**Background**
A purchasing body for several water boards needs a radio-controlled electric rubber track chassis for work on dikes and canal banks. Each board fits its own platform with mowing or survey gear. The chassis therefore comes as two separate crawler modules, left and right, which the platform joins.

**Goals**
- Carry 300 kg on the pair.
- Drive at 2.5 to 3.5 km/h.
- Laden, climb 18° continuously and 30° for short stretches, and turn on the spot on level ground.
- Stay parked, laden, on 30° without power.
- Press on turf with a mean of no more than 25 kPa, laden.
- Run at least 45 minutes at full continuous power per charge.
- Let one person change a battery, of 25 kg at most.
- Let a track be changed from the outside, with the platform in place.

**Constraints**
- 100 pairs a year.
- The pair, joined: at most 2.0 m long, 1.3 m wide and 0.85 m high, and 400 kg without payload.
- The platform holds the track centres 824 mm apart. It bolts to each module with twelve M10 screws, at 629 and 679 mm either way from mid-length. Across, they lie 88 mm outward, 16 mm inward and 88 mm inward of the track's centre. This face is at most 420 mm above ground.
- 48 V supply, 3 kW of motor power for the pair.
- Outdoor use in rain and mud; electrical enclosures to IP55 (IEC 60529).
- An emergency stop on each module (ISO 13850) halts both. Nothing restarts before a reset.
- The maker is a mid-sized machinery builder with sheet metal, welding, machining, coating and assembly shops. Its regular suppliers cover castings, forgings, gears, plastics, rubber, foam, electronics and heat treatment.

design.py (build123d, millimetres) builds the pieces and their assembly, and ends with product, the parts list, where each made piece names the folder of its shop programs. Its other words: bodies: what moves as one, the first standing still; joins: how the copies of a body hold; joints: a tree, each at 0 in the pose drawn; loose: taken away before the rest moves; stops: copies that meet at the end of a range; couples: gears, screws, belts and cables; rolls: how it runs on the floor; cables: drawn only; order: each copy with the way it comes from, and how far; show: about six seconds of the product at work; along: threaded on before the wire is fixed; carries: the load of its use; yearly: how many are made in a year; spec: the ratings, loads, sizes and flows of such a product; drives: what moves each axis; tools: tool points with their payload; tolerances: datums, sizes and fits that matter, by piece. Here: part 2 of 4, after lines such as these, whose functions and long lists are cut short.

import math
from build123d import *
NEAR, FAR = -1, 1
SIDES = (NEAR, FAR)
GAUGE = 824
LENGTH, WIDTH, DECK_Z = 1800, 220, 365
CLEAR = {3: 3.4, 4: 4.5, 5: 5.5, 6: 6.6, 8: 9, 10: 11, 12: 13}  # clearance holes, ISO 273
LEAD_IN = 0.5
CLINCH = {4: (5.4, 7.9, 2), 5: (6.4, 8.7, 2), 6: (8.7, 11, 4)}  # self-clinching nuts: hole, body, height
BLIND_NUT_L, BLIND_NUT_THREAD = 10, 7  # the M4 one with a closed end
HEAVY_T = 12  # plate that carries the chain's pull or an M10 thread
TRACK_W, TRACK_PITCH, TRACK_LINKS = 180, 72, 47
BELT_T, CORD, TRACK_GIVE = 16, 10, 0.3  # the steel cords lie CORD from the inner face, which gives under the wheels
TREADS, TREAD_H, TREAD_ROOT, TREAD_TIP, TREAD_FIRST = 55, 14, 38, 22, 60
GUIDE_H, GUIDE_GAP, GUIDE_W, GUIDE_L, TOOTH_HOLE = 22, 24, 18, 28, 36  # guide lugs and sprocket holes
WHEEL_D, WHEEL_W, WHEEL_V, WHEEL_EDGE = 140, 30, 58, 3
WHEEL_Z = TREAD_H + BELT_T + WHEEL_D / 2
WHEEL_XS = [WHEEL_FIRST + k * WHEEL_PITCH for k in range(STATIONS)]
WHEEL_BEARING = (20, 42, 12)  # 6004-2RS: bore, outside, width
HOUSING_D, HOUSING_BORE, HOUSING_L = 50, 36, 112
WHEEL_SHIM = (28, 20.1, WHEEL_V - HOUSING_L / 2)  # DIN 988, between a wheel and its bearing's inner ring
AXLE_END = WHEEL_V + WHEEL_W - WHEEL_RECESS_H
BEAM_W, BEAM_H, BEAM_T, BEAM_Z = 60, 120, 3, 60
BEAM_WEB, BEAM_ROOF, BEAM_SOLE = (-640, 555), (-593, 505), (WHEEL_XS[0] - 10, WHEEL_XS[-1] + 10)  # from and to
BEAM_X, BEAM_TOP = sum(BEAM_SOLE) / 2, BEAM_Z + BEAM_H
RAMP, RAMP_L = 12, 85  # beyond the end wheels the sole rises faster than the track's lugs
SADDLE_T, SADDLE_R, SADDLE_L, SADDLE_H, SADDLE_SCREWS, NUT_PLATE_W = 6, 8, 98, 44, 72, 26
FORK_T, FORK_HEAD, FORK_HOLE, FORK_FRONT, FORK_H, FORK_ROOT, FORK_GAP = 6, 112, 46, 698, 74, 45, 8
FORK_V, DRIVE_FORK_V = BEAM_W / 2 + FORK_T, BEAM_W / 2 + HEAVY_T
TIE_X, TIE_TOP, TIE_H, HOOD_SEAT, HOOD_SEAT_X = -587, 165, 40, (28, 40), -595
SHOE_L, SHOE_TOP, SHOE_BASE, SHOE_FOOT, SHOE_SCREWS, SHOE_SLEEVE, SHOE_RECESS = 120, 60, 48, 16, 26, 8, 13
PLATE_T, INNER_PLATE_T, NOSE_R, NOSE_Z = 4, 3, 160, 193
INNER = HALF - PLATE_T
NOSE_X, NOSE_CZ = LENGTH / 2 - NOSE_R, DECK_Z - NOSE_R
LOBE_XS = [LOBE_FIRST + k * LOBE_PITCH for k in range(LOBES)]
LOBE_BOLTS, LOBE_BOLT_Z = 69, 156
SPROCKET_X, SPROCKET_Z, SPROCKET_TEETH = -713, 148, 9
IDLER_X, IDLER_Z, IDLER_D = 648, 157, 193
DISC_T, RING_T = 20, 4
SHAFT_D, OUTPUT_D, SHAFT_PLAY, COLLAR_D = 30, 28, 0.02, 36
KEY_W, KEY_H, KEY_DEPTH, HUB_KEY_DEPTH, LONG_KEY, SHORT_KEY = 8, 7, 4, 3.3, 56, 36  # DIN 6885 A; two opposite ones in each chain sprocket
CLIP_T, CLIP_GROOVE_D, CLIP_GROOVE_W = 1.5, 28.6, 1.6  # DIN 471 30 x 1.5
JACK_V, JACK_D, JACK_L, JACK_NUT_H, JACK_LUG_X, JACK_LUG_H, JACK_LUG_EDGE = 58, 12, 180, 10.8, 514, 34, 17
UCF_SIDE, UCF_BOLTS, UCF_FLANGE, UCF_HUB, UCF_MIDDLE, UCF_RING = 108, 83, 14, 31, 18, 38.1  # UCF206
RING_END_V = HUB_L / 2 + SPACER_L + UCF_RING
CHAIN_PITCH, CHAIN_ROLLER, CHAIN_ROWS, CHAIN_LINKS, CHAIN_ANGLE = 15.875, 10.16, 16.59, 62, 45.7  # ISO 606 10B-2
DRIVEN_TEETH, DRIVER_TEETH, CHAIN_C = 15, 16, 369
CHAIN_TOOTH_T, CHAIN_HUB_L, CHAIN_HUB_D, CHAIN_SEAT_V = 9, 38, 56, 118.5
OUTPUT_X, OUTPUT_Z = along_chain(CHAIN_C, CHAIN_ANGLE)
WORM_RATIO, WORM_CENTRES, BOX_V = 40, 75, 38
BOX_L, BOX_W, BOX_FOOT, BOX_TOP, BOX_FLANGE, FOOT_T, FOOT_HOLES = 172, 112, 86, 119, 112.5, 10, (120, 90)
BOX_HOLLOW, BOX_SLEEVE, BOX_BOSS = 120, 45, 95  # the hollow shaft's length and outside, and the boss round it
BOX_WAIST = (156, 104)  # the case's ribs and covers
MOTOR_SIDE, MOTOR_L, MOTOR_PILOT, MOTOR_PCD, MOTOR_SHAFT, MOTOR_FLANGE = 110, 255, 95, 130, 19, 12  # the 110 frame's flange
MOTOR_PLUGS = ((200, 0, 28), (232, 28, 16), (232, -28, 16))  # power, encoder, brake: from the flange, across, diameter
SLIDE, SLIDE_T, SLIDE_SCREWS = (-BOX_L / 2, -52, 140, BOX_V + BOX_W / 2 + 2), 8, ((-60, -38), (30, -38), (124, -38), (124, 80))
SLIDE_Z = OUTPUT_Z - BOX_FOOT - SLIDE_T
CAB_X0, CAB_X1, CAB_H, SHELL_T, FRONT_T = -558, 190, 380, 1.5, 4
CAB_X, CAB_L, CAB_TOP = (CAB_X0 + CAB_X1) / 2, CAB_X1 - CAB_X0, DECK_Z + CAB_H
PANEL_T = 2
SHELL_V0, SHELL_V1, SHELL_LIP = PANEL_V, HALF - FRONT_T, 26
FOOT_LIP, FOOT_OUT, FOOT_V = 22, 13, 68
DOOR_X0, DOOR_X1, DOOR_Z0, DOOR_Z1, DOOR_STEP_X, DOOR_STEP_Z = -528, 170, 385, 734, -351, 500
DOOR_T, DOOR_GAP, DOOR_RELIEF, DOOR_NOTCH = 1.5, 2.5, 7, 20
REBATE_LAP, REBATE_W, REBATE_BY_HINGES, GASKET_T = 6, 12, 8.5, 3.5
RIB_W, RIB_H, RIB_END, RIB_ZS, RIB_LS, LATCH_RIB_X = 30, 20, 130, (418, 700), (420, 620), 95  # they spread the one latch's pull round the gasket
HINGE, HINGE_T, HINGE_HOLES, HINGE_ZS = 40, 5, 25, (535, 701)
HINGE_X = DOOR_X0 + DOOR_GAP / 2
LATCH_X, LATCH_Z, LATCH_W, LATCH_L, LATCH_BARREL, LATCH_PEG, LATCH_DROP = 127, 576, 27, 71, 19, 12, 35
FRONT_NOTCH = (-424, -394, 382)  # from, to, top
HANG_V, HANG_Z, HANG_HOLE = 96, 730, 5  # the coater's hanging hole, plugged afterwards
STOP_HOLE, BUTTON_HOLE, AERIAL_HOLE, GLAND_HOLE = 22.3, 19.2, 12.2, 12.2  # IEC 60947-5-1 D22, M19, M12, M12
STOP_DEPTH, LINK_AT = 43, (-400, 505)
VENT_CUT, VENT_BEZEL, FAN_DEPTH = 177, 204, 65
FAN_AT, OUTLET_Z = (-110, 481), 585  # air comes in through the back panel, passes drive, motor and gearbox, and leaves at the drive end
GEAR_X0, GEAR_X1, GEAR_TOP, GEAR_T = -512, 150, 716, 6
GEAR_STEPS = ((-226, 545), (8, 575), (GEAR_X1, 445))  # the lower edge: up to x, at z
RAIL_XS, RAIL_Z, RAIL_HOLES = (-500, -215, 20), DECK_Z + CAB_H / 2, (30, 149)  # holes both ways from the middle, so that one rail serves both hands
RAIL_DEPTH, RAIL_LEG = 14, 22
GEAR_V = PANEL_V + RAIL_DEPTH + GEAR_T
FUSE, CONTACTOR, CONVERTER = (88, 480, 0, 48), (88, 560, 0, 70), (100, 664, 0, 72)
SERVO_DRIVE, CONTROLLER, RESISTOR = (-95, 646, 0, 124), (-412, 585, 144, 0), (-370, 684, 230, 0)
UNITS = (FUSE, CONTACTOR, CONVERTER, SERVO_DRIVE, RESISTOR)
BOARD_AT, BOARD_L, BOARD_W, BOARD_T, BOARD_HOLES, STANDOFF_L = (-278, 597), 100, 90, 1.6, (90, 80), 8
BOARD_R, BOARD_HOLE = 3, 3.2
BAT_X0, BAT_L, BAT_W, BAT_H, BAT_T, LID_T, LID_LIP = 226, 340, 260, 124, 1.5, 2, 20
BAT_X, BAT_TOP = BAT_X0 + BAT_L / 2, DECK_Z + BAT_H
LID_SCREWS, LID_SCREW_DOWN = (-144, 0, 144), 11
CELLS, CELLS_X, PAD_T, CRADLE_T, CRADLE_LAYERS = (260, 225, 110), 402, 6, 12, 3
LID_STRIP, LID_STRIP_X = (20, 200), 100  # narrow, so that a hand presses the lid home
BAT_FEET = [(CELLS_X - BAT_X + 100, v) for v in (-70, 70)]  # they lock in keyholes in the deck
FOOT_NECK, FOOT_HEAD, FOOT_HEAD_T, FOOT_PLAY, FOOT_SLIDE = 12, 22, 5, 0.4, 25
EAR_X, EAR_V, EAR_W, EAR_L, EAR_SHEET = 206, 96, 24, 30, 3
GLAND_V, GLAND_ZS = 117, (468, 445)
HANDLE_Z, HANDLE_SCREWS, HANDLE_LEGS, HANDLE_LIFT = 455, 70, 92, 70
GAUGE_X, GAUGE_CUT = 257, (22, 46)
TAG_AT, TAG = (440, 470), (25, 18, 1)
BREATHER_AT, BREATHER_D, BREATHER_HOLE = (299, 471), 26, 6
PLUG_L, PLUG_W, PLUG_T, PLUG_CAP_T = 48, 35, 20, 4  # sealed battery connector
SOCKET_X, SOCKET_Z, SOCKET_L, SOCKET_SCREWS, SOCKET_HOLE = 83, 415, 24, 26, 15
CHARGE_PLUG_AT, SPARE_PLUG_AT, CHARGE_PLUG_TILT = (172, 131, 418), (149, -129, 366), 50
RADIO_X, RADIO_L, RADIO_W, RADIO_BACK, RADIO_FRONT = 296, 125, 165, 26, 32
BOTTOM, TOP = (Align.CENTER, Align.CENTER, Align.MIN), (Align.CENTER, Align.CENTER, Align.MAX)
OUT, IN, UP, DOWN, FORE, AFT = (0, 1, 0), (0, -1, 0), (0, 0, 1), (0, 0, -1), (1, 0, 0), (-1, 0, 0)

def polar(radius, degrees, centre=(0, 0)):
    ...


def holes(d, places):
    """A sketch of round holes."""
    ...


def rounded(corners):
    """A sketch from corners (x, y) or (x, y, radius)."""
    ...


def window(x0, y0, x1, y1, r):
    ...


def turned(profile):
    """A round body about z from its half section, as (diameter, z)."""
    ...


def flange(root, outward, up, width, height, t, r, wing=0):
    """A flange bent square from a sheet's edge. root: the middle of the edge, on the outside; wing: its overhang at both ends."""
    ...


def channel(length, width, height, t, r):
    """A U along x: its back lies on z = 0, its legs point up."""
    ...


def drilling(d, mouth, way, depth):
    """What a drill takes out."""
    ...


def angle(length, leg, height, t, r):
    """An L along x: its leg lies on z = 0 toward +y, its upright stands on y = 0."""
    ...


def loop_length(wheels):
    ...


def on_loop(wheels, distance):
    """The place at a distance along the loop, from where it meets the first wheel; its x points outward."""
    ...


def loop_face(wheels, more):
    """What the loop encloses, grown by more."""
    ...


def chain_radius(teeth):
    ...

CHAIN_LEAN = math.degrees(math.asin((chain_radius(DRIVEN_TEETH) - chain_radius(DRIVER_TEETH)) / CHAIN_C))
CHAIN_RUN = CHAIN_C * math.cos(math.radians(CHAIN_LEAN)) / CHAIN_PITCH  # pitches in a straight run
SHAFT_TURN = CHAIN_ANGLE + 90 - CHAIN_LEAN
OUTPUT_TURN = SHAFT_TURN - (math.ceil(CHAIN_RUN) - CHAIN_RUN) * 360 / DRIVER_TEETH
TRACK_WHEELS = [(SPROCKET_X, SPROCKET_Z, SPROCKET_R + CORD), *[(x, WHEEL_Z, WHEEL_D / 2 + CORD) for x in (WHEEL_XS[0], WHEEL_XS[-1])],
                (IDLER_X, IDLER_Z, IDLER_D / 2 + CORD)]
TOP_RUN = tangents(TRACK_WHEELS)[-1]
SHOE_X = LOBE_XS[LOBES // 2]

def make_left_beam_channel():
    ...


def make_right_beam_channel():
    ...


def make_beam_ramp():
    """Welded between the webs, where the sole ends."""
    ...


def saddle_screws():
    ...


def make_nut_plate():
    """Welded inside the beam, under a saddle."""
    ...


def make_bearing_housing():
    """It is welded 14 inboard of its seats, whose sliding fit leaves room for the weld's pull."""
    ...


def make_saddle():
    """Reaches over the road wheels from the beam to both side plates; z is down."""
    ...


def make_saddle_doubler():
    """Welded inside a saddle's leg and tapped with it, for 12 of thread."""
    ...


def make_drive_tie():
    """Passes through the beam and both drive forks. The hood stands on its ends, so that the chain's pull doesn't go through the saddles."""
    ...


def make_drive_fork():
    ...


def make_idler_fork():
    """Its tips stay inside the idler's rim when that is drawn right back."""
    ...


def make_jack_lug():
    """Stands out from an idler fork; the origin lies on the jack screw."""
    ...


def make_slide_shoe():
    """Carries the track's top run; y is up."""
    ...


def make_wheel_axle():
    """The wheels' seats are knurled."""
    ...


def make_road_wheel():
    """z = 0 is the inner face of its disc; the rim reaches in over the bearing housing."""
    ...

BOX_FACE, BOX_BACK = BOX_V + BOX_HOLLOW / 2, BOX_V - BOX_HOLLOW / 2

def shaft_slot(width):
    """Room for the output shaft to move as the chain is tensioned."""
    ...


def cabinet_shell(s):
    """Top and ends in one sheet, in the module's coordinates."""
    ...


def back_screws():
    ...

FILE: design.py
def make_far_cabinet_shell():
    with BuildPart() as shell:
        add(cabinet_shell(FAR))
    return shell.part


def door_outline(more, by_hinges=None, r=2):
    """The door's opening, grown by more."""
    x0, x1, z0, z1, sx, sz = DOOR_X0 - (by_hinges or more), DOOR_X1 + more, DOOR_Z0 - more, DOOR_Z1 + more, DOOR_STEP_X - more, DOOR_STEP_Z - more
    return rounded([(x0, sz, r), (sx, sz, r), (sx, z0, r), (x1, z0, r), (x1, z1, r), (x0, z1, r)])


def hinge_screws(k):
    return [(HINGE_X + k * HINGE_HOLES / 2, z + j * HINGE_HOLES / 2) for z in HINGE_ZS for j in (-1, 1)]


def make_cabinet_front():
    with BuildPart() as front:
        with BuildSketch():
            add(rounded([(CAB_X0, DECK_Z), (CAB_X1, DECK_Z), (CAB_X1, CAB_TOP, 2 * SHELL_T), (CAB_X0, CAB_TOP, 2 * SHELL_T)]))
            add(door_outline(0), mode=Mode.SUBTRACT)
            add(holes(DOOR_RELIEF, [(DOOR_X0 + 1, DOOR_Z1 - 1), (DOOR_X1 - 1, DOOR_Z1 - 1), (DOOR_X1 - 1, DOOR_Z0 + 1)]), mode=Mode.SUBTRACT)
            with Locations((DOOR_STEP_X + DOOR_NOTCH / 2 - 1, DOOR_Z0 + 1)):
                SlotOverall(DOOR_NOTCH + 3, DOOR_RELIEF, mode=Mode.SUBTRACT)
            add(shaft_slot(COLLAR_D + 4), mode=Mode.SUBTRACT)
            add(window(FRONT_NOTCH[0], DECK_Z - 10, *FRONT_NOTCH[1:], 6), mode=Mode.SUBTRACT)
            add(holes(CLINCH[4][0], hinge_screws(-1)), mode=Mode.SUBTRACT)
        extrude(amount=FRONT_T)
    return front.part


def make_door_rebate():
    with BuildPart() as rebate:
        with BuildSketch():
            add(door_outline(REBATE_LAP))
            add(door_outline(-REBATE_W, -REBATE_BY_HINGES), mode=Mode.SUBTRACT)
        extrude(amount=SHELL_T)
    return rebate.part


def make_door_gasket():
    """A hollow profile, so soft that the one latch closes it all round; its hollow isn't drawn"""
    with BuildPart() as gasket:
        with BuildSketch():
            add(door_outline(-DOOR_GAP - 0.5))
            add(door_outline(1 - REBATE_W, 0.5 - REBATE_BY_HINGES), mode=Mode.SUBTRACT)
        extrude(amount=GASKET_T)
    return gasket.part


def make_door():
    with BuildPart() as door:
        with BuildSketch():
            add(door_outline(-DOOR_GAP))
            add(holes(CLINCH[4][0], hinge_screws(1)), mode=Mode.SUBTRACT)
            add(holes(LATCH_BARREL + 0.3, [(LATCH_X, LATCH_Z)]), mode=Mode.SUBTRACT)
            add(holes(LATCH_PEG + 0.3, [(LATCH_X, LATCH_Z - LATCH_DROP)]), mode=Mode.SUBTRACT)
        extrude(amount=DOOR_T)
    return door.part


def make_lower_door_rib():
    with BuildPart() as rib:
        add(channel(RIB_LS[0], RIB_W, RIB_H, SHELL_T, SHELL_T))
    return rib.part


def make_upper_door_rib():
    with BuildPart() as rib:
        add(channel(RIB_LS[1], RIB_W, RIB_H, SHELL_T, SHELL_T))
    return rib.part


def make_upright_door_rib():
    with BuildPart() as rib:
        add(channel(RIB_ZS[1] - RIB_ZS[0] - RIB_W - 1, RIB_W, RIB_H, SHELL_T, SHELL_T))
    return rib.part


def make_cabinet_sill():
    """Joins the shell's lips along the deck."""
    with BuildPart() as sill:
        add(angle(CAB_L - 2 * SHELL_LIP, FOOT_LIP, SHELL_LIP, SHELL_T, SHELL_T))
    return sill.part


def make_gear_rail():
    """A Z from the sill to the roof, whose foot ends at their lips. The back panel is bonded to the foot, the gear plate screwed to the top, along x = 0."""
    t, bend, length, web = SHELL_T, 2 * SHELL_T, CAB_H - 2 * SHELL_LIP, -RAIL_LEG / 2
    with BuildPart() as rail:
        with Locations((web + t - bend, 0, 0)):
            Box(RAIL_LEG - bend, length, t, align=(Align.MAX, Align.CENTER, Align.MIN))
        add(flange((web + t - bend, 0, 0), FORE, UP, length, RAIL_DEPTH - bend, t, t, wing=SHELL_LIP - t))
        add(flange((web, 0, RAIL_DEPTH - bend), UP, FORE, CAB_H - 2 * t, RAIL_LEG, t, t))
        for y in RAIL_HOLES:
            for k in (-1, 1):
                add(drilling(CLINCH[5][0], (0, k * y, RAIL_DEPTH), DOWN, t), mode=Mode.SUBTRACT)
    return rail.part


def make_back_panel():
    with BuildPart() as panel:
        with BuildSketch():
            add(window(CAB_X0, DECK_Z, CAB_X1, CAB_TOP, 2 * SHELL_T))
            add(holes(CLEAR[5] + 0.5, back_screws()), mode=Mode.SUBTRACT)
            add(holes(GLAND_HOLE, [LINK_AT]), mode=Mode.SUBTRACT)
            add(holes(SOCKET_HOLE, [(SOCKET_X, SOCKET_Z)]), mode=Mode.SUBTRACT)
            add(holes(CLEAR[4], socket_screws()), mode=Mode.SUBTRACT)
            with Locations(FAN_AT):
                Rectangle(VENT_CUT, VENT_CUT, mode=Mode.SUBTRACT)
        extrude(amount=PANEL_T)
    return panel.part


def socket_screws():
    return [(SOCKET_X, SOCKET_Z + k * SOCKET_SCREWS / 2) for k in (-1, 1)]


def gear_screws():
    return [(x, RAIL_Z + up) for x, lower in zip(RAIL_XS, (1, 1, -1)) for up in (lower * RAIL_HOLES[0], RAIL_HOLES[1])]


def unit_screws(*units):
    return [(x + k * dx / 2, z + k * dz / 2) for x, z, dx, dz in units for k in (-1, 1)]


def board_screws(centre=BOARD_AT):
    return [(centre[0] + i * BOARD_HOLES[0] / 2, centre[1] + j * BOARD_HOLES[1] / 2) for i in (-1, 1) for j in (-1, 1)]


def make_gear_plate():
    """Carries the electrics and spreads the heat of servo drive and brake resistor; it comes out through the door."""
    starts = [GEAR_X0, *[x for x, _ in GEAR_STEPS]]
    with BuildPart() as plate:
        with BuildSketch():
            add(rounded([*[(x, z, 5) for start, (end, z) in zip(starts, GEAR_STEPS) for x in (start, end)], (GEAR_X1, GEAR_TOP, 5), (GEAR_X0, GEAR_TOP, 5)]))
            add(holes(CLEAR[5] + 0.5, gear_screws()), mode=Mode.SUBTRACT)
            add(holes(4, unit_screws(*UNITS, CONTROLLER)), mode=Mode.SUBTRACT)
            add(holes(4.2, board_screws()), mode=Mode.SUBTRACT)  # for M3 clinch standoffs
        extrude(amount=GEAR_T)
    return plate.part


def make_interlock_board():
    with BuildPart() as board:
        with BuildSketch():
            RectangleRounded(BOARD_L, BOARD_W, BOARD_R)
            add(holes(BOARD_HOLE, board_screws((0, 0))), mode=Mode.SUBTRACT)
        extrude(amount=BOARD_T)
    return board.part


# ---------------------------------------------------------------- battery

def battery_box():
    """y is the module's v; the origin lies under its middle. The pack is sealed; the box drains at its open corners."""
    t, bend = BAT_T, 2 * BAT_T
    with BuildPart(mode=Mode.PRIVATE) as box:
        Box(BAT_L - 2 * bend, BAT_W - 2 * bend, t, align=BOTTOM)
        for k in (-1, 1):
            add(flange((0, k * (BAT_W / 2 - bend), 0), (0, k, 0), UP, BAT_L - 2 * bend - t, BAT_H, t, t, wing=bend + t / 2))
            add(flange((k * (BAT_L / 2 - bend), 0, 0), (k, 0, 0), UP, BAT_W - 2 * bend - t, BAT_H, t, t, wing=bend - t / 2 - 0.5))
        extrude(holes(CLEAR[6] + 0.4, BAT_FEET), t, mode=Mode.SUBTRACT)
        for x in LID_SCREWS:
            add(drilling(CLEAR[4] + 0.5, (x, -BAT_W / 2, BAT_H - LID_SCREW_DOWN), OUT, BAT_W), mode=Mode.SUBTRACT)
        for k in (-1, 1):
            add(drilling(CLEAR[5], (-BAT_L / 2, k * HANDLE_SCREWS / 2, HANDLE_Z - DECK_Z), FORE, BAT_L), mode=Mode.SUBTRACT)
            for z in GLAND_ZS:
                add(drilling(GLAND_HOLE, (-BAT_L / 2, k * GLAND_V, z - DECK_Z), FORE, t), mode=Mode.SUBTRACT)
        add(drilling(BREATHER_HOLE, (BREATHER_AT[0] - BAT_X, -BAT_W / 2, BREATHER_AT[1] - DECK_Z - 4), OUT, t), mode=Mode.SUBTRACT)
    return box.part


def make_near_battery_box():
    with BuildPart() as box:
        add(mirror(battery_box(), Plane.XZ, mode=Mode.PRIVATE))
    return box.part


def make_far_battery_box():
    with BuildPart() as box:
        add(battery_box())
    return box.part


def make_battery_foot():
    """Screwed under the box; z = 0 lies on the box's floor, and the head hooks under the deck."""
    neck, c = PLATE_T + FOOT_PLAY, LEAD_IN
    with BuildPart() as foot:
        add(turned([(6, 0), (FOOT_NECK, 0), (FOOT_NECK, -neck), (FOOT_HEAD - 4 * c, -neck), (FOOT_HEAD, -neck - 2 * c), (FOOT_HEAD, -neck - FOOT_HEAD_T), (6, -neck - FOOT_HEAD_T)]))
    return foot.part


def make_battery_ear():
    """Welded to the box's rear wall. With the two ears' screws out, the closed box slides forward out of its keyholes."""
    with BuildPart() as ear:
        add(angle(EAR_W, EAR_L, EAR_L, EAR_SHEET, EAR_SHEET))
        extrude(holes(CLEAR[6] + 0.4, [(0, BAT_X0 - EAR_X)]), EAR_SHEET, mode=Mode.SUBTRACT)
    return ear.part


def make_battery_lid():
    """z is down."""
    length, width, bend = BAT_L - 2 * BAT_T - 0.6, BAT_W - 2 * BAT_T, 2 * LID_T
    with BuildPart() as lid:
        Box(length, width - 2 * bend, LID_T, align=BOTTOM)
        for k in (-1, 1):
            add(flange((0, k * (width / 2 - bend), 0), (0, k, 0), UP, length - 16, LID_LIP, LID_T, LID_T))
        for x in LID_SCREWS:
            add(drilling(CLINCH[4][0], (x, -width / 2, LID_SCREW_DOWN), OUT, width), mode=Mode.SUBTRACT)
        with Locations((GAUGE_X - BAT_X, 0)):
            Box(GAUGE_CUT[0] + 0.4, GAUGE_CUT[1] + 0.4, LID_T, align=BOTTOM, mode=Mode.SUBTRACT)
    return lid.part


def make_cell_pad():
    with BuildPart() as pad:
        with BuildSketch():
            RectangleRounded(*CELLS[:2], 10)
            add(holes(16, [(BAT_X + x - CELLS_X, v) for x, v in BAT_FEET]), mode=Mode.SUBTRACT)
        extrude(amount=PAD_T)
    return pad.part


def make_lid_pad():
    with BuildPart() as pad:
        with BuildSketch():
            RectangleRounded(*LID_STRIP, 4)
        extrude(amount=PAD_T)
    return pad.part


def make_cell_cradle():
    """Layers of this fill the floor of the box round the pack."""
    with BuildPart() as cradle:
        with BuildSketch():
            RectangleRounded(BAT_L - 4 * BAT_T, BAT_W - 4 * BAT_T, 4)
            with Locations((CELLS_X - BAT_X, 0)):
                RectangleRounded(*CELLS[:2], 10, mode=Mode.SUBTRACT)
        extrude(amount=CRADLE_T)
    return cradle.part


def make_rating_plate():
    with BuildPart() as plate:
        with BuildSketch():
            RectangleRounded(*TAG[:2], 2)
        extrude(amount=TAG[2])
    return plate.part


# ---------------------------------------------------------------- bought: running gear and drive

def block(root, tip, foot, top):
    """A drafted rubber block along x; root and tip are (length, width)."""
    with BuildPart(mode=Mode.PRIVATE) as lug:
        for k, plane in enumerate((Plane.XY, Plane.XZ)):
            with BuildSketch(plane):
                Polygon((foot, -root[k] / 2), (top, -tip[k] / 2), (top, tip[k] / 2), (foot, root[k] / 2), align=None)
            extrude(amount=TRACK_W, both=True, mode=(Mode.ADD, Mode.INTERSECT)[k])
    return lug.part


def make_track():
    """y is up; the tread blocks of the two sides are staggered."""
    length, back, half = loop_length(TRACK_WHEELS), BELT_T - CORD, (TRACK_W - GUIDE_GAP) / 2
    pitch, tread_pitch = length / TRACK_LINKS, length / TREADS
    first_hole = math.radians(SHAFT_TURN - TOP_RUN) * TRACK_WHEELS[0][2]
    tread = block((TREAD_ROOT + 5, half - 4), (TREAD_TIP, half - 10), back - 5, back + TREAD_H)
    lug = block((GUIDE_L, GUIDE_W - 0.5), (GUIDE_L / 2, GUIDE_W / 2), 1 - CORD, -CORD - GUIDE_H)
    with BuildPart() as track:
        extrude(loop_face(TRACK_WHEELS, back), TRACK_W / 2, both=True)
        extrude(loop_face(TRACK_WHEELS, -CORD - TRACK_GIVE), TRACK_W / 2, both=True, mode=Mode.SUBTRACT)
        with Locations(*[on_loop(TRACK_WHEELS, first_hole + k * pitch) for k in range(TRACK_LINKS)]):
            Box(2 * BELT_T, TOOTH_HOLE, GUIDE_GAP, mode=Mode.SUBTRACT)
        with Locations(*[on_loop(TRACK_WHEELS, first_hole + (k + 0.5) * pitch) * Pos(0, 0, j * (GUIDE_GAP + GUIDE_W) / 2) for k in range(TRACK_LINKS) for j in (-1, 1)]):
            add(lug)
        with Locations(*[on_loop(TRACK_WHEELS, TREAD_FIRST + (k + (j < 0) / 2) * tread_pitch) * Pos(0, 0, j * (GUIDE_GAP + half + 2) / 2) for k in range(TREADS) for j in (-1, 1)]):
            add(tread)
        split(bisect_by=Plane.XZ, keep=Keep.BOTTOM)  # the floor flattens the blocks at both ends of the ground run
    return track.part


def ring(outside, bore, width):
    with BuildPart() as part:
        Cylinder(outside / 2, width, align=BOTTOM)
        Hole(bore / 2)
    return part.part


def make_inner_ring(size):
    bore, outside, width = size
    return ring(bore + 0.32 * (outside - bore), bore, width)


def make_outer_ring(size):
    bore, outside, width = size
    inside, seal = bore + 0.32 * (outside - bore) + 0.1, outside - 0.3 * (outside - bore)
    return turned([(inside, 0.3), (seal, 0.3), (seal, 0), (outside, 0), (outside, width), (seal, width), (seal, width - 0.3), (inside, width - 0.3)])


def make_flange_unit_housing():
    with BuildPart() as housing:
        with BuildSketch():
            RectangleRounded(UCF_SIDE, UCF_SIDE, (UCF_SIDE - UCF_BOLTS) / 2)
        extrude(amount=UCF_FLANGE)
        with Locations((0, 0, UCF_FLANGE)):
            Cone(39.5, 37, UCF_HUB - UCF_FLANGE, align=BOTTOM)
        add(drilling(7, (0, 0, 23), AFT, 46))  # grease nipple
        with Locations((0, 0, UCF_MIDDLE)):
            Cylinder(31, 19, mode=Mode.SUBTRACT)  # the insert's ball seat
        Hole(29)
        with GridLocations(UCF_BOLTS, UCF_BOLTS, 2, 2):
            Hole(6)
    return housing.part


def make_flange_unit_outer_ring():
    return turned([(39.8, UCF_MIDDLE - 9.5), (62, UCF_MIDDLE - 9.5), (62, UCF_MIDDLE + 9.5), (39.8, UCF_MIDDLE + 9.5)])


def make_flange_unit_inner_ring():
    foot = RING_END_V - UCF_RING - DRIVE_FORK_V
    with BuildPart() as inner:
        add(turned([(SHAFT_D, foot), (39.7, foot), (39.7, foot + UCF_RING), (SHAFT_D, foot + UCF_RING)]))
        for turn in (0, 120):  # grub screws
            add(drilling(3, (*polar(17, turn), foot + 33), (*polar(1, turn), 0), 4), mode=Mode.SUBTRACT)
    return inner.part


def make_circlip():
    with BuildPart() as clip:
        with BuildSketch():
            with Locations((0, 0.7)):
                Circle(CLIP_GROOVE_D / 2 + 2.8)
            with Locations((0, -CLIP_GROOVE_D / 2 - 1.5)):
                RectangleRounded(12, 7, 1)
            Circle(CLIP_GROOVE_D / 2, mode=Mode.SUBTRACT)
            Rectangle(4.2, CLIP_GROOVE_D, align=(Align.CENTER, Align.MAX), mode=Mode.SUBTRACT)
            add(holes(2, [(k * 4.1, -CLIP_GROOVE_D / 2 - 2.3) for k in (-1, 1)]), mode=Mode.SUBTRACT)
        extrude(amount=CLIP_T)
    return clip.part


def make_key(length):
    with BuildPart() as key:
        with BuildSketch():
            SlotOverall(length, KEY_W)
        extrude(amount=KEY_H)
    return key.part


def make_chain_sprocket(teeth, bore):
    """Two rows of ISO 606 teeth, centred on z = 0; a gap and the keyways lie along x."""
    seat, flank, p = 0.505 * CHAIN_ROLLER, 0.12 * CHAIN_ROLLER * (teeth + 2), chain_radius(teeth)
    tips, t, side, half = p + 3.4, math.radians(70 - 45 / teeth), 0.13 * CHAIN_PITCH, CHAIN_TOOTH_T / 2
    end, centre = (p - seat * math.cos(t), seat * math.sin(t)), (p - (seat + flank) * math.cos(t), (seat + flank) * math.sin(t))
    far, r = math.hypot(*centre), tips + 0.3
    tip = polar(r, math.degrees(math.atan2(centre[1], centre[0]) - math.acos((far ** 2 + r ** 2 - flank ** 2) / (2 * far * r))))
    on = polar(flank, sum(math.degrees(math.atan2(q[1] - centre[1], q[0] - centre[0])) for q in (end, tip)) / 2, centre)
    row = [(CHAIN_HUB_D, -half), (2 * tips - CHAIN_PITCH, -half), (2 * tips, side - half), (2 * tips, half - side), (2 * tips - CHAIN_PITCH, half), (CHAIN_HUB_D, half)]
    rows, face = [(d, z + k * CHAIN_ROWS / 2) for k in (-1, 1) for d, z in row], CHAIN_ROWS / 2 + half
    with BuildPart() as sprocket:
        add(turned([(bore, -face), *rows[1:], (CHAIN_HUB_D, CHAIN_HUB_L - face), (bore, CHAIN_HUB_L - face)]))
        with BuildSketch(mode=Mode.PRIVATE) as gap:
            with BuildLine():
                ThreePointArc(end, (p - seat, 0), (end[0], -end[1]))
                ThreePointArc((end[0], -end[1]), (on[0], -on[1]), (tip[0], -tip[1]))
                Polyline((tip[0], -tip[1]), (r + 1, -tip[1]), (r + 1, tip[1]), tip)
                ThreePointArc(tip, on, end)
            make_face()
        with BuildSketch():
            with PolarLocations(0, teeth):
                add(gap.sketch)
        extrude(amount=face, both=True, mode=Mode.SUBTRACT)
        Box(bore + 2 * HUB_KEY_DEPTH, KEY_W, 3 * CHAIN_HUB_L, mode=Mode.SUBTRACT)
    return sprocket.part


def chain_links():
    """Where each link's middle lies, clockwise from the top of the driven sprocket."""
    r1, r2, a = chain_radius(DRIVEN_TEETH), chain_radius(DRIVER_TEETH), CHAIN_LEAN
    run, wrap = CHAIN_RUN, DRIVER_TEETH * (0.5 - a / 180)
    pins = []
    for s in range(CHAIN_LINKS):
        if s < run:
            pins.append(polar(s * CHAIN_PITCH, -a, polar(r1, 90 - a)))
        elif s < run + wrap:
            pins.append(polar(r2, 90 - a - (s - run) * 360 / DRIVER_TEETH, (CHAIN_C, 0)))
        elif s < 2 * run + wrap:
            pins.append(polar((s - run - wrap) * CHAIN_PITCH, 180 + a, polar(r2, a - 90, (CHAIN_C, 0))))
        else:
            pins.append(polar(r1, a - 90 - (s - 2 * run - wrap) * 360 / DRIVEN_TEETH))
    return [Location(((p[0] + q[0]) / 2, (p[1] + q[1]) / 2, 0), (0, 0, math.degrees(math.atan2(q[1] - p[1], q[0] - p[0])))) for p, q in zip(pins, pins[1:] + pins[:1])]


def chain_link(inside, outside):
    """Two plates of a 10B link."""
    with BuildPart(mode=Mode.PRIVATE) as plates:
        with BuildSketch(Plane.XY.offset(inside / 2), Plane.XY.offset(-outside / 2)):
            SlotCenterToCenter(CHAIN_PITCH, 14.73)
        extrude(amount=(outside - inside) / 2)
    return plates.part


def make_drive_chain():
    with BuildPart(mode=Mode.PRIVATE) as inner:
        with Locations(*[(0, 0, k * CHAIN_ROWS / 2) for k in (-1, 1)]):
            add(chain_link(9.65, 13.28))
            with GridLocations(CHAIN_PITCH, 0, 2, 1):
                Cylinder(CHAIN_ROLLER / 2, 9.65)
    with BuildPart(mode=Mode.PRIVATE) as outer:
        add(chain_link(CHAIN_ROWS + 13.38, CHAIN_ROWS + 16.58))
        with BuildSketch():
            SlotCenterToCenter(CHAIN_PITCH, 14.73)
        extrude(amount=(CHAIN_ROWS - 13.38) / 2, both=True)
        with GridLocations(CHAIN_PITCH, 0, 2, 1):
            Cylinder(2.54, CHAIN_ROWS + 19.6)
    with BuildPart() as chain:
        for k, link in enumerate((inner, outer)):
            with Locations(*chain_links()[k::2]):
                add(link.part)
    return chain.part


def motor_screws():
    return [polar(MOTOR_PCD / 2, 45 + 90 * k) for k in range(4)]


def foot_screws():
    return [(i * FOOT_HOLES[0] / 2, j * FOOT_HOLES[1] / 2) for i in (-1, 1) for j in (-1, 1)]


def make_gearbox_case():
    """The origin lies on the output's axis (y); the worm lies above it, along x."""
    face = Plane((BOX_FLANGE, 0, WORM_CENTRES), x_dir=(0, 1, 0), z_dir=AFT)
    with BuildPart() as case:
        with BuildSketch(Plane.XY.offset(-BOX_FOOT)):
            RectangleRounded(*BOX_WAIST, 4)
        extrude(amount=BOX_FOOT + BOX_TOP)
        with BuildSketch(Plane.XY.offset(FOOT_T - BOX_FOOT)):  # pockets that keep the foot nuts from turning
            with Locations(*foot_screws()):
                Rectangle(BOX_WAIST[0] - FOOT_HOLES[0], 16.4)
        extrude(amount=18, mode=Mode.SUBTRACT)
        with BuildSketch(Plane.XY.offset(-BOX_FOOT), Plane.XY.offset(BOX_TOP - FOOT_T)):
            RectangleRounded(BOX_L, BOX_W, 6)
            add(holes(11.5, foot_screws()), mode=Mode.SUBTRACT)
        extrude(amount=FOOT_T)
        with BuildSketch(Plane.XY.offset(-BOX_FOOT)):
            add(holes(11.5, foot_screws()))
        extrude(amount=FOOT_T, mode=Mode.SUBTRACT)
        with Locations(*[(0, 0, z) for z in (60, 74, 88)]):  # cooling ribs
            Box(BOX_WAIST[0] - 16, BOX_W, 4)
        Cylinder(BOX_BOSS / 2, BOX_HOLLOW - 2, rotation=(90, 0, 0))
        add(drilling(62, (-BOX_L / 2, 0, WORM_CENTRES), FORE, BOX_L / 2 + BOX_FLANGE))
        with BuildSketch(face):
            RectangleRounded(MOTOR_SIDE, MOTOR_SIDE, 8)
            add(holes(8, motor_screws()), mode=Mode.SUBTRACT)
        extrude(amount=16)
        add(drilling(MOTOR_PILOT, face.origin, AFT, 5), mode=Mode.SUBTRACT)
        add(drilling(30.1, face.origin, AFT, 20), mode=Mode.SUBTRACT)
        add(drilling(36.1, face.offset(19.9).origin, AFT, 160.1), mode=Mode.SUBTRACT)  # the worm's room
        Cylinder(BOX_SLEEVE / 2 + 0.05, BOX_HOLLOW, rotation=(90, 0, 0), mode=Mode.SUBTRACT)
        Cylinder(WORM_CENTRES - 17.5, 30.2, rotation=(90, 0, 0), mode=Mode.SUBTRACT)  # the wheel's room
    return case.part


def make_gearbox_wheel():
    with BuildPart() as wheel:
        Cylinder(BOX_SLEEVE / 2, BOX_HOLLOW)
        Cylinder(WORM_CENTRES - 18.5, 30)
        Hole(OUTPUT_D / 2)
        Box(OUTPUT_D / 2 + HUB_KEY_DEPTH, KEY_W, BOX_HOLLOW, align=(Align.MIN, Align.CENTER, Align.CENTER), mode=Mode.SUBTRACT)
    return wheel.part


def make_gearbox_worm():
    """z runs from the motor's flange into the case."""
    with BuildPart() as worm:
        add(turned([(MOTOR_SHAFT, 8), (30, 8), (30, 20), (36, 20), (36, 179.9), (0, 179.9), (0, 58), (MOTOR_SHAFT, 58)]))
        Box(MOTOR_SHAFT / 2 + 2.8, 6, 58, align=(Align.MIN, Align.CENTER, Align.MIN), mode=Mode.SUBTRACT)
    return worm.part


def make_motor_case():
    """The origin lies in the flange's face; the body runs along +x."""
    with BuildPart() as case:
        with BuildSketch(Plane.YZ):
            RectangleRounded(MOTOR_SIDE, MOTOR_SIDE, 8)
            add(holes(CLEAR[8], motor_screws()), mode=Mode.SUBTRACT)
        extrude(amount=MOTOR_FLANGE)
        with BuildSketch(Plane.YZ):
            Rectangle(MOTOR_SIDE, MOTOR_SIDE)
            Rectangle(MOTOR_SIDE + 2, MOTOR_SIDE + 2, rotation=45, mode=Mode.INTERSECT)
            add(holes(CLEAR[8], motor_screws()), mode=Mode.SUBTRACT)
        extrude(amount=MOTOR_L - 40)
        add(drilling(MOTOR_SIDE - 8, (0, 0, 0), FORE, MOTOR_L))  # brake and encoder cover
        add(drilling(MOTOR_PILOT - 0.04, (0, 0, 0), AFT, 4))
        for x, y, d in MOTOR_PLUGS:  # angled sockets with their keyed plugs
            add(drilling(d - 3, (x, y, 30), UP, 40))
            add(drilling(d, (x - d / 2, y, MOTOR_SIDE / 2 + 15), FORE, d + 12))
        add(drilling(25.1, (-4, 0, 0), FORE, 194), mode=Mode.SUBTRACT)
        add(drilling(60.6, (30, 0, 0), FORE, 120), mode=Mode.SUBTRACT)
    return case.part


def make_motor_rotor():
    """z points out along the shaft, which has its key."""
    with BuildPart() as rotor:
        add(turned([(0, -189.9), (25, -189.9), (25, -149.9), (60, -149.9), (60, -30.1), (25, -30.1), (25, 4), (MOTOR_SHAFT, 4), (MOTOR_SHAFT, 55), (0, 55)]))
        with Locations((0, 0, 12)):
            Box(MOTOR_SHAFT / 2 + 2.5, 6, 40, align=(Align.MIN, Align.CENTER, Align.MIN))
    return rotor.part


# ---------------------------------------------------------------- bought: fittings and electrics

def hinge_leaf(k, knuckles):
    """Half of a 40 x 40 die-cast hinge; its pin runs along y, HINGE_T above the seat."""
    with BuildPart(mode=Mode.PRIVATE) as leaf:
        with BuildSketch():
            with Locations((k * (HINGE / 4 + 2.6), 0)):
                RectangleRounded(HINGE / 2 - 5.2, HINGE, 2)
        extrude(amount=HINGE_T)
        for y, width in knuckles:
            with Locations((0, y, HINGE_T)):
                Cylinder(HINGE_T - 0.2, width, rotation=(90, 0, 0))
            with Locations((k * 4, y, 0.2)):
                Box(8, width, HINGE_T - 0.2, align=BOTTOM)
        with Locations(*[(k * HINGE_HOLES / 2, j * HINGE_HOLES / 2, HINGE_T) for j in (-1, 1)]):
            CounterSinkHole(CLEAR[4] / 2, 4.48, counter_sink_angle=90)
    return leaf.part


def make_hinge_fixed_leaf():
    with BuildPart() as leaf:
        add(hinge_leaf(-1, ((-14, 12), (14, 12))))
        add(drilling(4, (0, -HINGE / 2, HINGE_T), OUT, HINGE))
    return leaf.part


def make_hinge_moving_leaf():
    with BuildPart() as leaf:
        add(hinge_leaf(1, ((0, 15.8),)))
        add(drilling(4.06, (0, -HINGE / 2, HINGE_T), OUT, HINGE), mode=Mode.SUBTRACT)
    return leaf.part


LATCH_GRIP, CAM_T = FRONT_T + SHELL_T, 4  # from the door's face to the cam


def make_latch_body():
    """The origin lies on the spindle, in the door's face; x points down."""
    top = -LATCH_W / 2 - 2
    with BuildPart() as body:
        extrude(rounded([(top, -LATCH_W / 2, 3), (top + LATCH_L, -LATCH_W / 2, 12), (top + LATCH_L, LATCH_W / 2, 12), (top, LATCH_W / 2, 3)]), 2, dir=UP)
        Cylinder(LATCH_BARREL / 2, LATCH_GRIP - 0.1, align=TOP)
        with Locations((LATCH_DROP, 0)):
            Cylinder(LATCH_PEG / 2, DOOR_T + 2, align=TOP)
        Hole(5.03)
    return body.part


def make_latch_handle():
    with BuildPart() as handle:
        with BuildSketch(Plane.XY.offset(2.05)):
            with Locations((19, 0)):
                SlotOverall(59, 19)
        extrude(amount=4)
        chamfer(handle.faces().sort_by(Axis.Z)[-1].edges(), 1)
        add(drilling(10, (LATCH_DROP, 0, 3.5), UP, 3), mode=Mode.SUBTRACT)  # lock cylinder
        add(drilling(10, (0, 0, -LATCH_GRIP), UP, LATCH_GRIP + 3))
        with Locations((0, 0, -LATCH_GRIP)):
            Box(7, 7, CAM_T, align=TOP)
    return handle.part


def make_latch_cam():
    with BuildPart() as cam:
        with BuildSketch():
            with Locations((15, 0)):
                SlotOverall(58, 24)
        extrude(amount=CAM_T)
        face = cam.faces().sort_by(Axis.Z)[0]
        chamfer(face.outer_wire().edges(), 7, 2.8, reference=face)  # a ramp, which draws the door onto its gasket
        Box(7, 7, 2 * CAM_T, mode=Mode.SUBTRACT)
    return cam.part


def make_chest_handle_plate():
    with BuildPart() as plate:
        with BuildSketch():
            RectangleRounded(46, 96, 6)
        extrude(amount=2)
        with Locations((0, 0, 2)):
            with GridLocations(0, HANDLE_SCREWS, 1, 2):
                Cylinder(5.5, 5, align=BOTTOM)
            with Locations((-13, 0)):
                Box(13, 60, 12, align=BOTTOM)
        add(drilling(6.1, (-13, -31, 8), OUT, 62), mode=Mode.SUBTRACT)
        extrude(holes(5, [(0, k * HANDLE_SCREWS / 2) for k in (-1, 1)]), 7, mode=Mode.SUBTRACT)
    return plate.part


def make_chest_handle_bail():
    """It hangs down, along +x."""
    with BuildPart() as bail:
        with BuildLine(Plane.XY.offset(8)) as path:
            FilletPolyline((-13, -46), (42, -46), (42, 46), (-13, 46), radius=10, close=True)
        with BuildSketch(Plane(path.line @ 0, z_dir=path.line % 0)):
            Circle(3)
        sweep()
    return bail.part


HANDLE_GUIDE = 28


def make_rear_handle_plate():
    """The cabinet leaves no room for a folding bail, so this one is pulled up through two guides; x is down"""
    with BuildPart() as plate:
        with BuildSketch():
            RectangleRounded(2 * HANDLE_GUIDE, HANDLE_LEGS + 16, 3)
        extrude(amount=2)
        with GridLocations(0, HANDLE_SCREWS, 1, 2):
            Cylinder(5.5, 7, align=BOTTOM)
        for k in (-1, 1):
            with Locations((-HANDLE_GUIDE / 2, k * HANDLE_LEGS / 2)):
                Box(HANDLE_GUIDE, 10, 13, align=BOTTOM)
            add(drilling(6.3, (0, k * HANDLE_LEGS / 2, 8), AFT, HANDLE_GUIDE), mode=Mode.SUBTRACT)
        extrude(holes(5, [(0, k * HANDLE_SCREWS / 2) for k in (-1, 1)]), 7, mode=Mode.SUBTRACT)
    return plate.part


def make_rear_handle_bail():
    """Its grip rests on the guides, level with the lid."""
    with BuildPart() as bail:
        with Locations((-HANDLE_GUIDE - 3, 0, 8)):
            Box(6, HANDLE_LEGS + 12, 12)
        fillet(bail.edges().filter_by(Axis.Y), 2)
        for k in (-1, 1):
            add(drilling(6, (-HANDLE_GUIDE, k * HANDLE_LEGS / 2, 8), FORE, HANDLE_GUIDE + HANDLE_LIFT))
            add(drilling(9, (HANDLE_LIFT, k * HANDLE_LEGS / 2, 8), FORE, 3))
    return bail.part


def make_plug():
    """Sealed housing: the leads enter at x = 0, it points along +x and lies on z = 0."""
    with BuildPart() as plug:
        with BuildSketch():
            with Locations((PLUG_L / 2, 0)):
                RectangleRounded(PLUG_L, PLUG_W, 3)
        extrude(amount=PLUG_T)
        with Locations((20, 0, PLUG_T)):
            Box(22, 8, 3, mode=Mode.SUBTRACT)
        with Locations((PLUG_L, 0, PLUG_T / 2)):
            with GridLocations(0, 16, 1, 2):
                Box(24, 13, 10, mode=Mode.SUBTRACT)
    return plug.part

def make_plug_cap():
    """Closes a hanging plug, in the plug's own coordinates. Its strap isn't drawn, nor are the caps of the joined pair."""
    with BuildPart() as cap:
        with Locations((PLUG_L, 0, PLUG_T / 2)):
            Box(PLUG_CAP_T, PLUG_W, PLUG_T, align=(Align.MIN, Align.CENTER, Align.CENTER))
            with GridLocations(0, 16, 1, 2):
                Box(12, 13, 10, align=(Align.MAX, Align.CENTER, Align.CENTER))
    return cap.part


def make_socket():
    """Its tongues point along +x; its terminals pass through the wall, along -z."""
    with BuildPart() as socket:
        Box(SOCKET_L, PLUG_W + 1, PLUG_T, align=BOTTOM)
        with Locations((SOCKET_L / 2, 0, PLUG_T / 2)):
            with GridLocations(0, 16, 1, 2):
                Box(24, 13, 10)
        Cylinder(SOCKET_HOLE / 2 - 0.3, 8, align=TOP)
        extrude(holes(4, [(0, k * SOCKET_SCREWS / 2) for k in (-1, 1)]), 10, mode=Mode.SUBTRACT)
    return socket.part


def make_gland():
    with BuildPart() as gland:
        add(hexagon(15, 4))
        add(turned([(0, -7), (12, -7), (12, 4), (15, 4), (15, 10), (11, 14), (0, 14)]))
        Hole(3.5)
    return gland.part


def make_stop_button_body():
    with BuildPart() as body:
        Cylinder(14.75, 11, align=BOTTOM)
        Cylinder(11, 13, align=TOP)
        with Locations((0, 0, 11)):
            Hole(9.1, 6)
    return body.part


def make_stop_button_head():
    with BuildPart() as head:
        with Locations((0, 0, 20)):
            Cylinder(20, 19, align=BOTTOM)
        fillet(head.edges().group_by(Axis.Z)[-1], 9.5)
        add(drilling(18.1, (0, 0, 10.2), UP, 12))
    return head.part


def make_stop_button_contacts():
    with BuildPart() as contacts:
        with Locations((0, 0, -13)):
            Box(29.5, 29.5, 6, align=TOP)
            with GridLocations(10, 0, 2, 1):
                Box(9.7, 38, STOP_DEPTH - 13, align=TOP)
    return contacts.part


def make_push_button():
    with BuildPart() as button:
        add(turned([(0, -30), (16, -30), (16, -14), (19, -14), (19, 0), (22, 0), (20, 2), (15, 2), (15, 1.5), (0, 1.5)]))
    return button.part


def make_receiver():
    """A sealed puck with its aerial inside, on a hollow stud."""
    with BuildPart() as puck:
        Cylinder(23, 16, align=BOTTOM)
        fillet(puck.edges().group_by(Axis.Z)[-1], 6)
        Cylinder(6, 10, align=TOP)
    return puck.part


def make_hole_plug():
    with BuildPart() as plug:
        add(turned([(0, -5), (HANG_HOLE - 1, -5), (HANG_HOLE + 0.7, -SHELL_T), (HANG_HOLE, -SHELL_T), (HANG_HOLE, 0), (8, 0), (7, 1.2), (0, 1.2)]))
    return plug.part


def vent(wall):
    """A louvred bezel with its filter mat, which snaps into the wall; x is down."""
    with BuildPart(mode=Mode.PRIVATE) as bezel:
        with BuildSketch():
            RectangleRounded(VENT_BEZEL, VENT_BEZEL, 4)
        extrude(amount=5)
        with Locations((0, 0, 5)):
            with GridLocations(11, 0, 15, 1):
                Box(7, VENT_CUT - 8, 4, align=TOP, mode=Mode.SUBTRACT)
        Box(VENT_CUT - 0.5, VENT_CUT - 0.5, wall + 9, align=TOP)
        with Locations((0, 0, -wall)):
            Box(20, VENT_CUT + 1.2, 3, align=TOP)  # barbs
    return bezel.part


def make_outlet_filter():
    with BuildPart() as outlet:
        add(vent(SHELL_T))
    return outlet.part


def make_filter_fan():
    with BuildPart() as fan:
        add(vent(PANEL_T))
        Box(150, 150, FAN_DEPTH, align=TOP)
        with BuildSketch(Plane.XY.offset(-FAN_DEPTH)):
            with GridLocations(0, 8, 1, 17):
                Rectangle(144, 5)
            Circle(72, mode=Mode.INTERSECT)
        extrude(amount=FAN_DEPTH - 5, mode=Mode.SUBTRACT)
    return fan.part


def make_cable_clip():
    """The cables pass along x."""
    with BuildPart() as clip:
        Box(28, 32, 2, align=BOTTOM)
        Box(10, 30, 12, align=BOTTOM)
        with Locations((0, 0, 2)):
            Box(10, 26, 8, align=BOTTOM, mode=Mode.SUBTRACT)
    return clip.part


EAR_T = 4


def plate_unit(unit, length, width, height):
    """A case on a foot with two screw holes."""
    _, _, dx, dz = unit
    with BuildPart(mode=Mode.PRIVATE) as case:
        with BuildSketch():
            RectangleRounded(length, width, 4)
        extrude(amount=height)
        with BuildSketch():
            RectangleRounded(dx + 14 if dx else min(length, 120) - 10, dz + 14 if dz else width - 10, 3)
            add(holes(CLEAR[4] + 0.3, unit_screws((0, 0, dx, dz))), mode=Mode.SUBTRACT)
        extrude(amount=EAR_T)
    return case.part


def make_fuse_holder():
    with BuildPart() as holder:
        add(plate_unit(FUSE, 70, 34, 30))
        with Locations((0, 0, 15)):
            Box(90, 16, 12)  # cable shrouds
    return holder.part


def make_contactor():
    with BuildPart() as contactor:
        add(plate_unit(CONTACTOR, 56, 56, 26))
        Cylinder(26, 58, align=BOTTOM)
        with Locations((0, 0, 15)):
            Box(76, 16, 12)  # main terminals
        with Locations((26, 0, 45)):
            Box(12, 12, 8)  # socket: coil and mirror contact
    return contactor.part


def make_converter():
    with BuildPart() as converter:
        add(plate_unit(CONVERTER, 74, 58, 31))
        with Locations((0, 0, 31)):
            with GridLocations(0, 8, 1, 6):
                Box(74, 4, 10, mode=Mode.SUBTRACT)
    return converter.part


def make_servo_drive():
    with BuildPart() as drive:
        add(plate_unit(SERVO_DRIVE, 180, 108, 46))
        with Locations((0, 0, 46)):
            with GridLocations(0, 10, 1, 9):
                Box(150, 6, 16, mode=Mode.SUBTRACT)
        with Locations((0, 0, 20)):
            Box(200, 90, 22)  # terminal rows: battery and motor at +x; encoder, signals and brake resistor at -x
    return drive.part


def make_brake_resistor():
    with BuildPart() as resistor:
        add(plate_unit(RESISTOR, 215, 60, 30))
        with Locations((0, 0, 30)):
            with GridLocations(0, 8, 1, 6):
                Box(215, 4, 6, mode=Mode.SUBTRACT)
    return resistor.part


def make_controller():
    with BuildPart() as controller:
        add(plate_unit(CONTROLLER, 128, 60, 30))
        with Locations((0, 0, 30)):
            with GridLocations(40, 0, 3, 1):
                Box(24, 10, 6, align=BOTTOM)  # sockets: radio and serial ports, CAN, interlock
    return controller.part


def make_cell_pack():
    with BuildPart() as pack:
        Box(*CELLS, align=BOTTOM)
        fillet(pack.edges().filter_by(Axis.Z), 10)
        Box(25, CELLS[1], CELLS[2] + 1, align=BOTTOM)  # lifting strap
    return pack.part


def make_charge_gauge():
    with BuildPart() as gauge:
        Box(GAUGE_CUT[0] + 5, GAUGE_CUT[1] + 5, 2.5, align=BOTTOM)
        Box(*GAUGE_CUT, 14, align=TOP)
        with Locations((0, 0, 2.5)):
            Box(GAUGE_CUT[0] - 2, GAUGE_CUT[1] - 4, 1, mode=Mode.SUBTRACT)
        with Locations((0, 0, -LID_T)):
            Box(10, GAUGE_CUT[1] + 1.4, 3, align=TOP)  # barbs
    return gauge.part


def make_breather():
    with BuildPart() as patch:
        Cylinder(BREATHER_D / 2, 1.5, align=BOTTOM)
    return patch.part


def make_transmitter_back():
    with BuildPart() as back:
        with BuildSketch():
            RectangleRounded(RADIO_L - 4, RADIO_W - 4, 12)
        extrude(amount=RADIO_BACK)
        Box(RADIO_L, RADIO_W / 2, 16, mode=Mode.SUBTRACT)  # between the grips
        with Locations((-RADIO_L / 2 - 12, 0, RADIO_BACK - 4)):  # carrying handle
            Box(32, 84, 8)
            with Locations((4, 0, 0)):
                Box(24, 68, 8, mode=Mode.SUBTRACT)
    return back.part


def make_transmitter_front():
    with BuildPart() as front:
        with BuildSketch():
            RectangleRounded(RADIO_L, RADIO_W, 10)
        extrude(amount=RADIO_FRONT)
        chamfer(front.faces().sort_by(Axis.Z)[-1].edges(), 4)
        with Locations(*[(-18, k * 42, RADIO_FRONT) for k in (-1, 1)]):  # gimbals and sticks
            Cone(14, 24, 7, align=TOP, mode=Mode.SUBTRACT)
            Cylinder(2.5, 30)
            with Locations((0, 0, 12)):
                Cylinder(4.5, 12, align=BOTTOM)
        with Locations((36, 0, RADIO_FRONT)):  # screen
            Box(30, 66, 2, mode=Mode.SUBTRACT)
        with Locations(*[(x, k * y, RADIO_FRONT) for k in (-1, 1) for x, y in ((14, 42), (14, 20), (-48, 22))]):  # trims and switches
            Cylinder(3, 9, align=BOTTOM)
        with Locations((-50, -58, RADIO_FRONT)):
            Cylinder(2.5, 18, align=BOTTOM)
    return front.part


def make_transmitter_stop():
    with BuildPart() as knob:
        Cylinder(6.5, 13, align=BOTTOM)
        fillet(knob.edges(), 3)
    return knob.part


# ---------------------------------------------------------------- bought: fasteners

def hexagon(flats, height):
    with BuildPart(mode=Mode.PRIVATE) as bar:
        with BuildSketch():
            RegularPolygon(flats / 2, 6, major_radius=False)
        extrude(amount=height)
    return bar.part


def make_nut(d, flats, height):
    with BuildPart() as nut:
        add(hexagon(flats, height))
        Hole(d / 2)
    return nut.part


def make_cap_screw(d, length):
    head, key = {4: (7, 3), 5: (8.5, 4), 6: (10, 5), 8: (13, 6), 10: (16, 8), 20: (30, 17)}[d]
    with BuildPart() as screw:
        add(turned([(0, -length), (d, -length), (d, 0), (head, 0), (head, 0.9 * d), (head - 0.2 * d, d), (0, d)]))
        with Locations((0, 0, 0.45 * d)):
            add(hexagon(key, d), mode=Mode.SUBTRACT)
    return screw.part


def make_button_screw(d, length):
    head, height, key = {3: (5.7, 1.65, 2), 4: (7.6, 2.2, 2.5), 5: (9.5, 2.75, 3), 6: (10.5, 3.3, 4), 8: (14, 4.4, 5), 10: (17.5, 5.5, 6)}[d]
    with BuildPart() as screw:
        add(turned([(0, -length), (d, -length), (d, 0), (head, 0), (head, 0.15 * height), (0.8 * head, 0.65 * height), (1.2 * key, height), (0, height)]))
        with Locations((0, 0, 0.4 * height)):
            add(hexagon(key, d), mode=Mode.SUBTRACT)
    return screw.part


def make_countersunk_screw(d, length):
    with BuildPart() as screw:
        add(turned([(0, -length), (d, -length), (d, -0.62 * d), (2.24 * d, 0), (0, 0)]))
        with Locations((0, 0, -0.4 * d)):
            add(hexagon(0.625 * d, d), mode=Mode.SUBTRACT)
    return screw.part


def make_clinch_nut(d):
    shank, body, height = CLINCH[d]
    return turned([(d, -0.9), (shank, -0.9), (shank, 0), (body, 0), (body, height), (d, height)])


def make_blind_clinch_nut():
    shank, body, height = CLINCH[4]
    return turned([(4, -0.9), (shank, -0.9), (shank, 0), (body, 0), (body, height), (5.2, height), (5.2, BLIND_NUT_L), (0, BLIND_NUT_L), (0, BLIND_NUT_THREAD), (4, BLIND_NUT_THREAD)])


def make_stud():
    with BuildPart() as stud:
        Cylinder(JACK_D / 2, JACK_L, align=TOP)
    return stud.part


# ---------------------------------------------------------------- places: s is the module, NEAR or FAR

def point(s, x, v, z):
    return [x, s * (GAUGE / 2 + v), z]


def way(s, direction):
    return [direction[0], s * direction[1], direction[2]]


def put(s, x, v, z, toward=UP, x_dir=None):
    """A piece whose z points toward a direction of the module."""
    x_dir = x_dir or (DOWN if toward in (FORE, AFT) else FORE)
    return Location(Plane(point(s, x, v, z), x_dir=way(s, x_dir), z_dir=way(s, toward)))


def upright(s, v0, thickness, x=0, z=0, turn=0):
    """A flat piece with its y up, from v0 outward."""
    return Location(Plane(point(s, x, v0 + (s == FAR) * thickness, z), x_dir=slant(turn), z_dir=(0, -1, 0)))


def slant(turn):
    return math.cos(math.radians(turn)), 0, math.sin(math.radians(turn))


def on_shaft(s, v, toward=OUT):
    return put(s, SPROCKET_X, v, SPROCKET_Z, toward, slant(SHAFT_TURN))


def on_output(s, v, toward=OUT):
    return put(s, OUTPUT_X, v, OUTPUT_Z, toward, slant(OUTPUT_TURN))


def shaft_ends(s):
    return [on_shaft(s, CHAIN_SEAT_V + CHAIN_HUB_L), on_shaft(s, -RING_END_V, IN), on_output(s, CHAIN_SEAT_V + CHAIN_HUB_L), on_output(s, BOX_BACK, IN)]


def on_idler(s, v, toward=OUT):
    return put(s, IDLER_X, v, IDLER_Z, toward)


def key_seat(shaft_d, side=1):
    return Location(Plane((side * (shaft_d / 2 - KEY_DEPTH), 0, 0), x_dir=UP, z_dir=(side, 0, 0)))


def pairs(s, places, v, x_dir=None):
    """At each (x, z), on both sides of the module's middle, pointing away from it."""
    return [put(s, x, k * v, z, (0, k, 0), x_dir) for x, z in places for k in (1, -1)]


def on_plates(s, places, lift=0):
    """At each (x, z), outside the outer and the inner side plate."""
    return [put(s, x, k * (INNER + t + lift), z, (0, k, 0)) for x, z in places for k, t in ((1, PLATE_T), (-1, INNER_PLATE_T))]


def on_ramp(s, k):
    """Where the beam's sole ends, toward the drive end (k = -1) or the idler."""
    along, up = polar(1, RAMP), polar(1, RAMP + 90)
    return put(s, BEAM_SOLE[k > 0], 0, BEAM_Z + BEAM_T, (k * up[0], 0, up[1]), (k * along[0], 0, along[1])) * Pos(0, 0, -BEAM_T)


def on_slide(s, lift):
    return [put(s, OUTPUT_X + x, v, SLIDE_Z + SLIDE_T + lift) for x, v in SLIDE_SCREWS]


def on_shoe(s, lift):
    return [put(s, SHOE_X + k * SHOE_SCREWS / 2, 0, BEAM_TOP + SADDLE_T + lift) for k in (-1, 1)]


def on_gear_plate(s, unit, lift=0):
    return put(s, unit[0], GEAR_V + lift, unit[1], OUT)


def hanging_plugs(s):
    """The charging plug, then the spare outlet."""
    return [place * Pos(0, 0, -PLUG_T / 2) for place in (put(s, *CHARGE_PLUG_AT, UP, AFT) * Rot(-CHARGE_PLUG_TILT * s, 0, 0), put(s, *SPARE_PLUG_AT, FORE, DOWN))]


def nose(s, k, v):
    """On the axis of the fender at the drive end (k = -1) or the idler end; y is up."""
    return Location(Plane(point(s, k * NOSE_X, v, NOSE_CZ), x_dir=(k, 0, 0), z_dir=(0, -k, 0)))


AXLES = [(x, WHEEL_Z) for x in WHEEL_XS]
UCF_SCREWS = [(SPROCKET_X + i * UCF_BOLTS / 2, SPROCKET_Z + j * UCF_BOLTS / 2) for i in (-1, 1) for j in (-1, 1)]
IDLER = [(IDLER_X, IDLER_Z)]
CHAIN_V = CHAIN_SEAT_V + (CHAIN_ROWS + CHAIN_TOOTH_T) / 2
JACK_NUT_X, JACK_TIP_X = JACK_LUG_X + HEAVY_T, JACK_LUG_X - 2 + JACK_L
CELLS_Z = DECK_Z + BAT_T + PAD_T
PLUG_X = SOCKET_X + SOCKET_L / 2 + PLUG_L
BAT_ENDS = ((BAT_X0, AFT), (BAT_X0 + BAT_L, FORE))

if __name__ == "__main__":
    def each(piece, places, sides=SIDES):
        """The copies of a piece: the near module's, then the far one's."""
        return [piece.moved(place) for s in sides for place in places(s)]

    m10x16, m6x10, m4x10 = (make_button_screw(*size) for size in ((10, 16), (6, 10), (4, 10)))
    m8x25, gland_nut, button, button_nut = make_cap_screw(8, 25), make_nut(12, 17, 4), make_push_button(), make_nut(19, 22, 3)
    assembly = Compound(children=[
        *each(make_left_beam_channel(), lambda s: [put(s, BEAM_X, s * BEAM_W / 2, BEAM_Z + BEAM_H / 2, (0, -s, 0))]),  # Left beam channel
        *each(make_right_beam_channel(), lambda s: [put(s, BEAM_X, -s * BEAM_W / 2, BEAM_Z + BEAM_H / 2, (0, s, 0))]),  # Right beam channel
        *each(make_beam_ramp(), lambda s: [on_ramp(s, k) for k in (-1, 1)]),  # Beam ramp
        *each(make_bearing_housing(), lambda s: [put(s, x, 0, z, OUT) for x, z in AXLES]),  # Bearing housing
        *each(make_saddle(), lambda s: [put(s, x, 0, BEAM_TOP + SADDLE_T, DOWN) for x in LOBE_XS]),  # Saddle
        *each(make_saddle_doubler(), lambda s: pairs(s, [(x, LOBE_BOLT_Z) for x in LOBE_XS], INNER - 2 * SADDLE_T)),  # Saddle doubler
        *each(make_nut_plate(), lambda s: [put(s, x, 0, BEAM_TOP - BEAM_T, DOWN) for x in LOBE_XS]),  # Nut plate
        *each(make_button_screw(10, 20), lambda s: [put(s, x, 0, BEAM_TOP + SADDLE_T) for x in saddle_screws()]),  # Saddle screw, thread lock
        *each(make_drive_fork(), lambda s: [upright(s, v, HEAVY_T) for v in (BEAM_W / 2, -DRIVE_FORK_V)]),  # Drive fork
        *each(make_drive_tie(), lambda s: [put(s, TIE_X - HEAVY_T / 2, 0, TIE_TOP - TIE_H / 2, FORE, OUT)]),  # Drive tie
        *each(make_idler_fork(), lambda s: [upright(s, v, FORK_T) for v in (BEAM_W / 2, -FORK_V)]),  # Idler fork
        *each(make_jack_lug(), lambda s: [put(s, JACK_LUG_X, k * JACK_V, IDLER_Z, FORE, (0, k, 0)) for k in (1, -1)]),  # Jack lug
        *each(make_slide_shoe(), lambda s: [upright(s, -DISC_T / 2, DISC_T, SHOE_X, BEAM_TOP + SADDLE_T)]),  # Slide shoe
        *each(ring(SHOE_SLEEVE, 6.4, SHOE_FOOT), lambda s: on_shoe(s, 0)),  # Shoe sleeve
        *each(ring(12, 6.4, 1.6), lambda s: on_shoe(s, SHOE_FOOT)),  # Shoe washer
        *each(make_cap_screw(6, 25), lambda s: on_shoe(s, SHOE_FOOT + 1.6)),  # Shoe screw, thread lock
        *each(make_wheel_axle(), lambda s: [put(s, x, 0, z, OUT) for x, z in AXLES]),  # Wheel axle
        *each(make_outer_ring(WHEEL_BEARING), lambda s: pairs(s, AXLES, HOUSING_L / 2 - WHEEL_BEARING[2])),  # Wheel bearing outer ring
        *each(make_inner_ring(WHEEL_BEARING), lambda s: pairs(s, AXLES, HOUSING_L / 2 - WHEEL_BEARING[2])),  # Wheel bearing inner ring
        *each(ring(*WHEEL_SHIM), lambda s: pairs(s, AXLES, HOUSING_L / 2)),  # Wheel shim
        *each(make_road_wheel(), lambda s: pairs(s, AXLES, WHEEL_V)),  # Road wheel
        *each(ring(30, 10.5, 2.5), lambda s: pairs(s, AXLES, AXLE_END)),  # Wheel washer
        *each(m10x16, lambda s: pairs(s, AXLES, AXLE_END + 2.5)),  # Wheel screw, thread lock
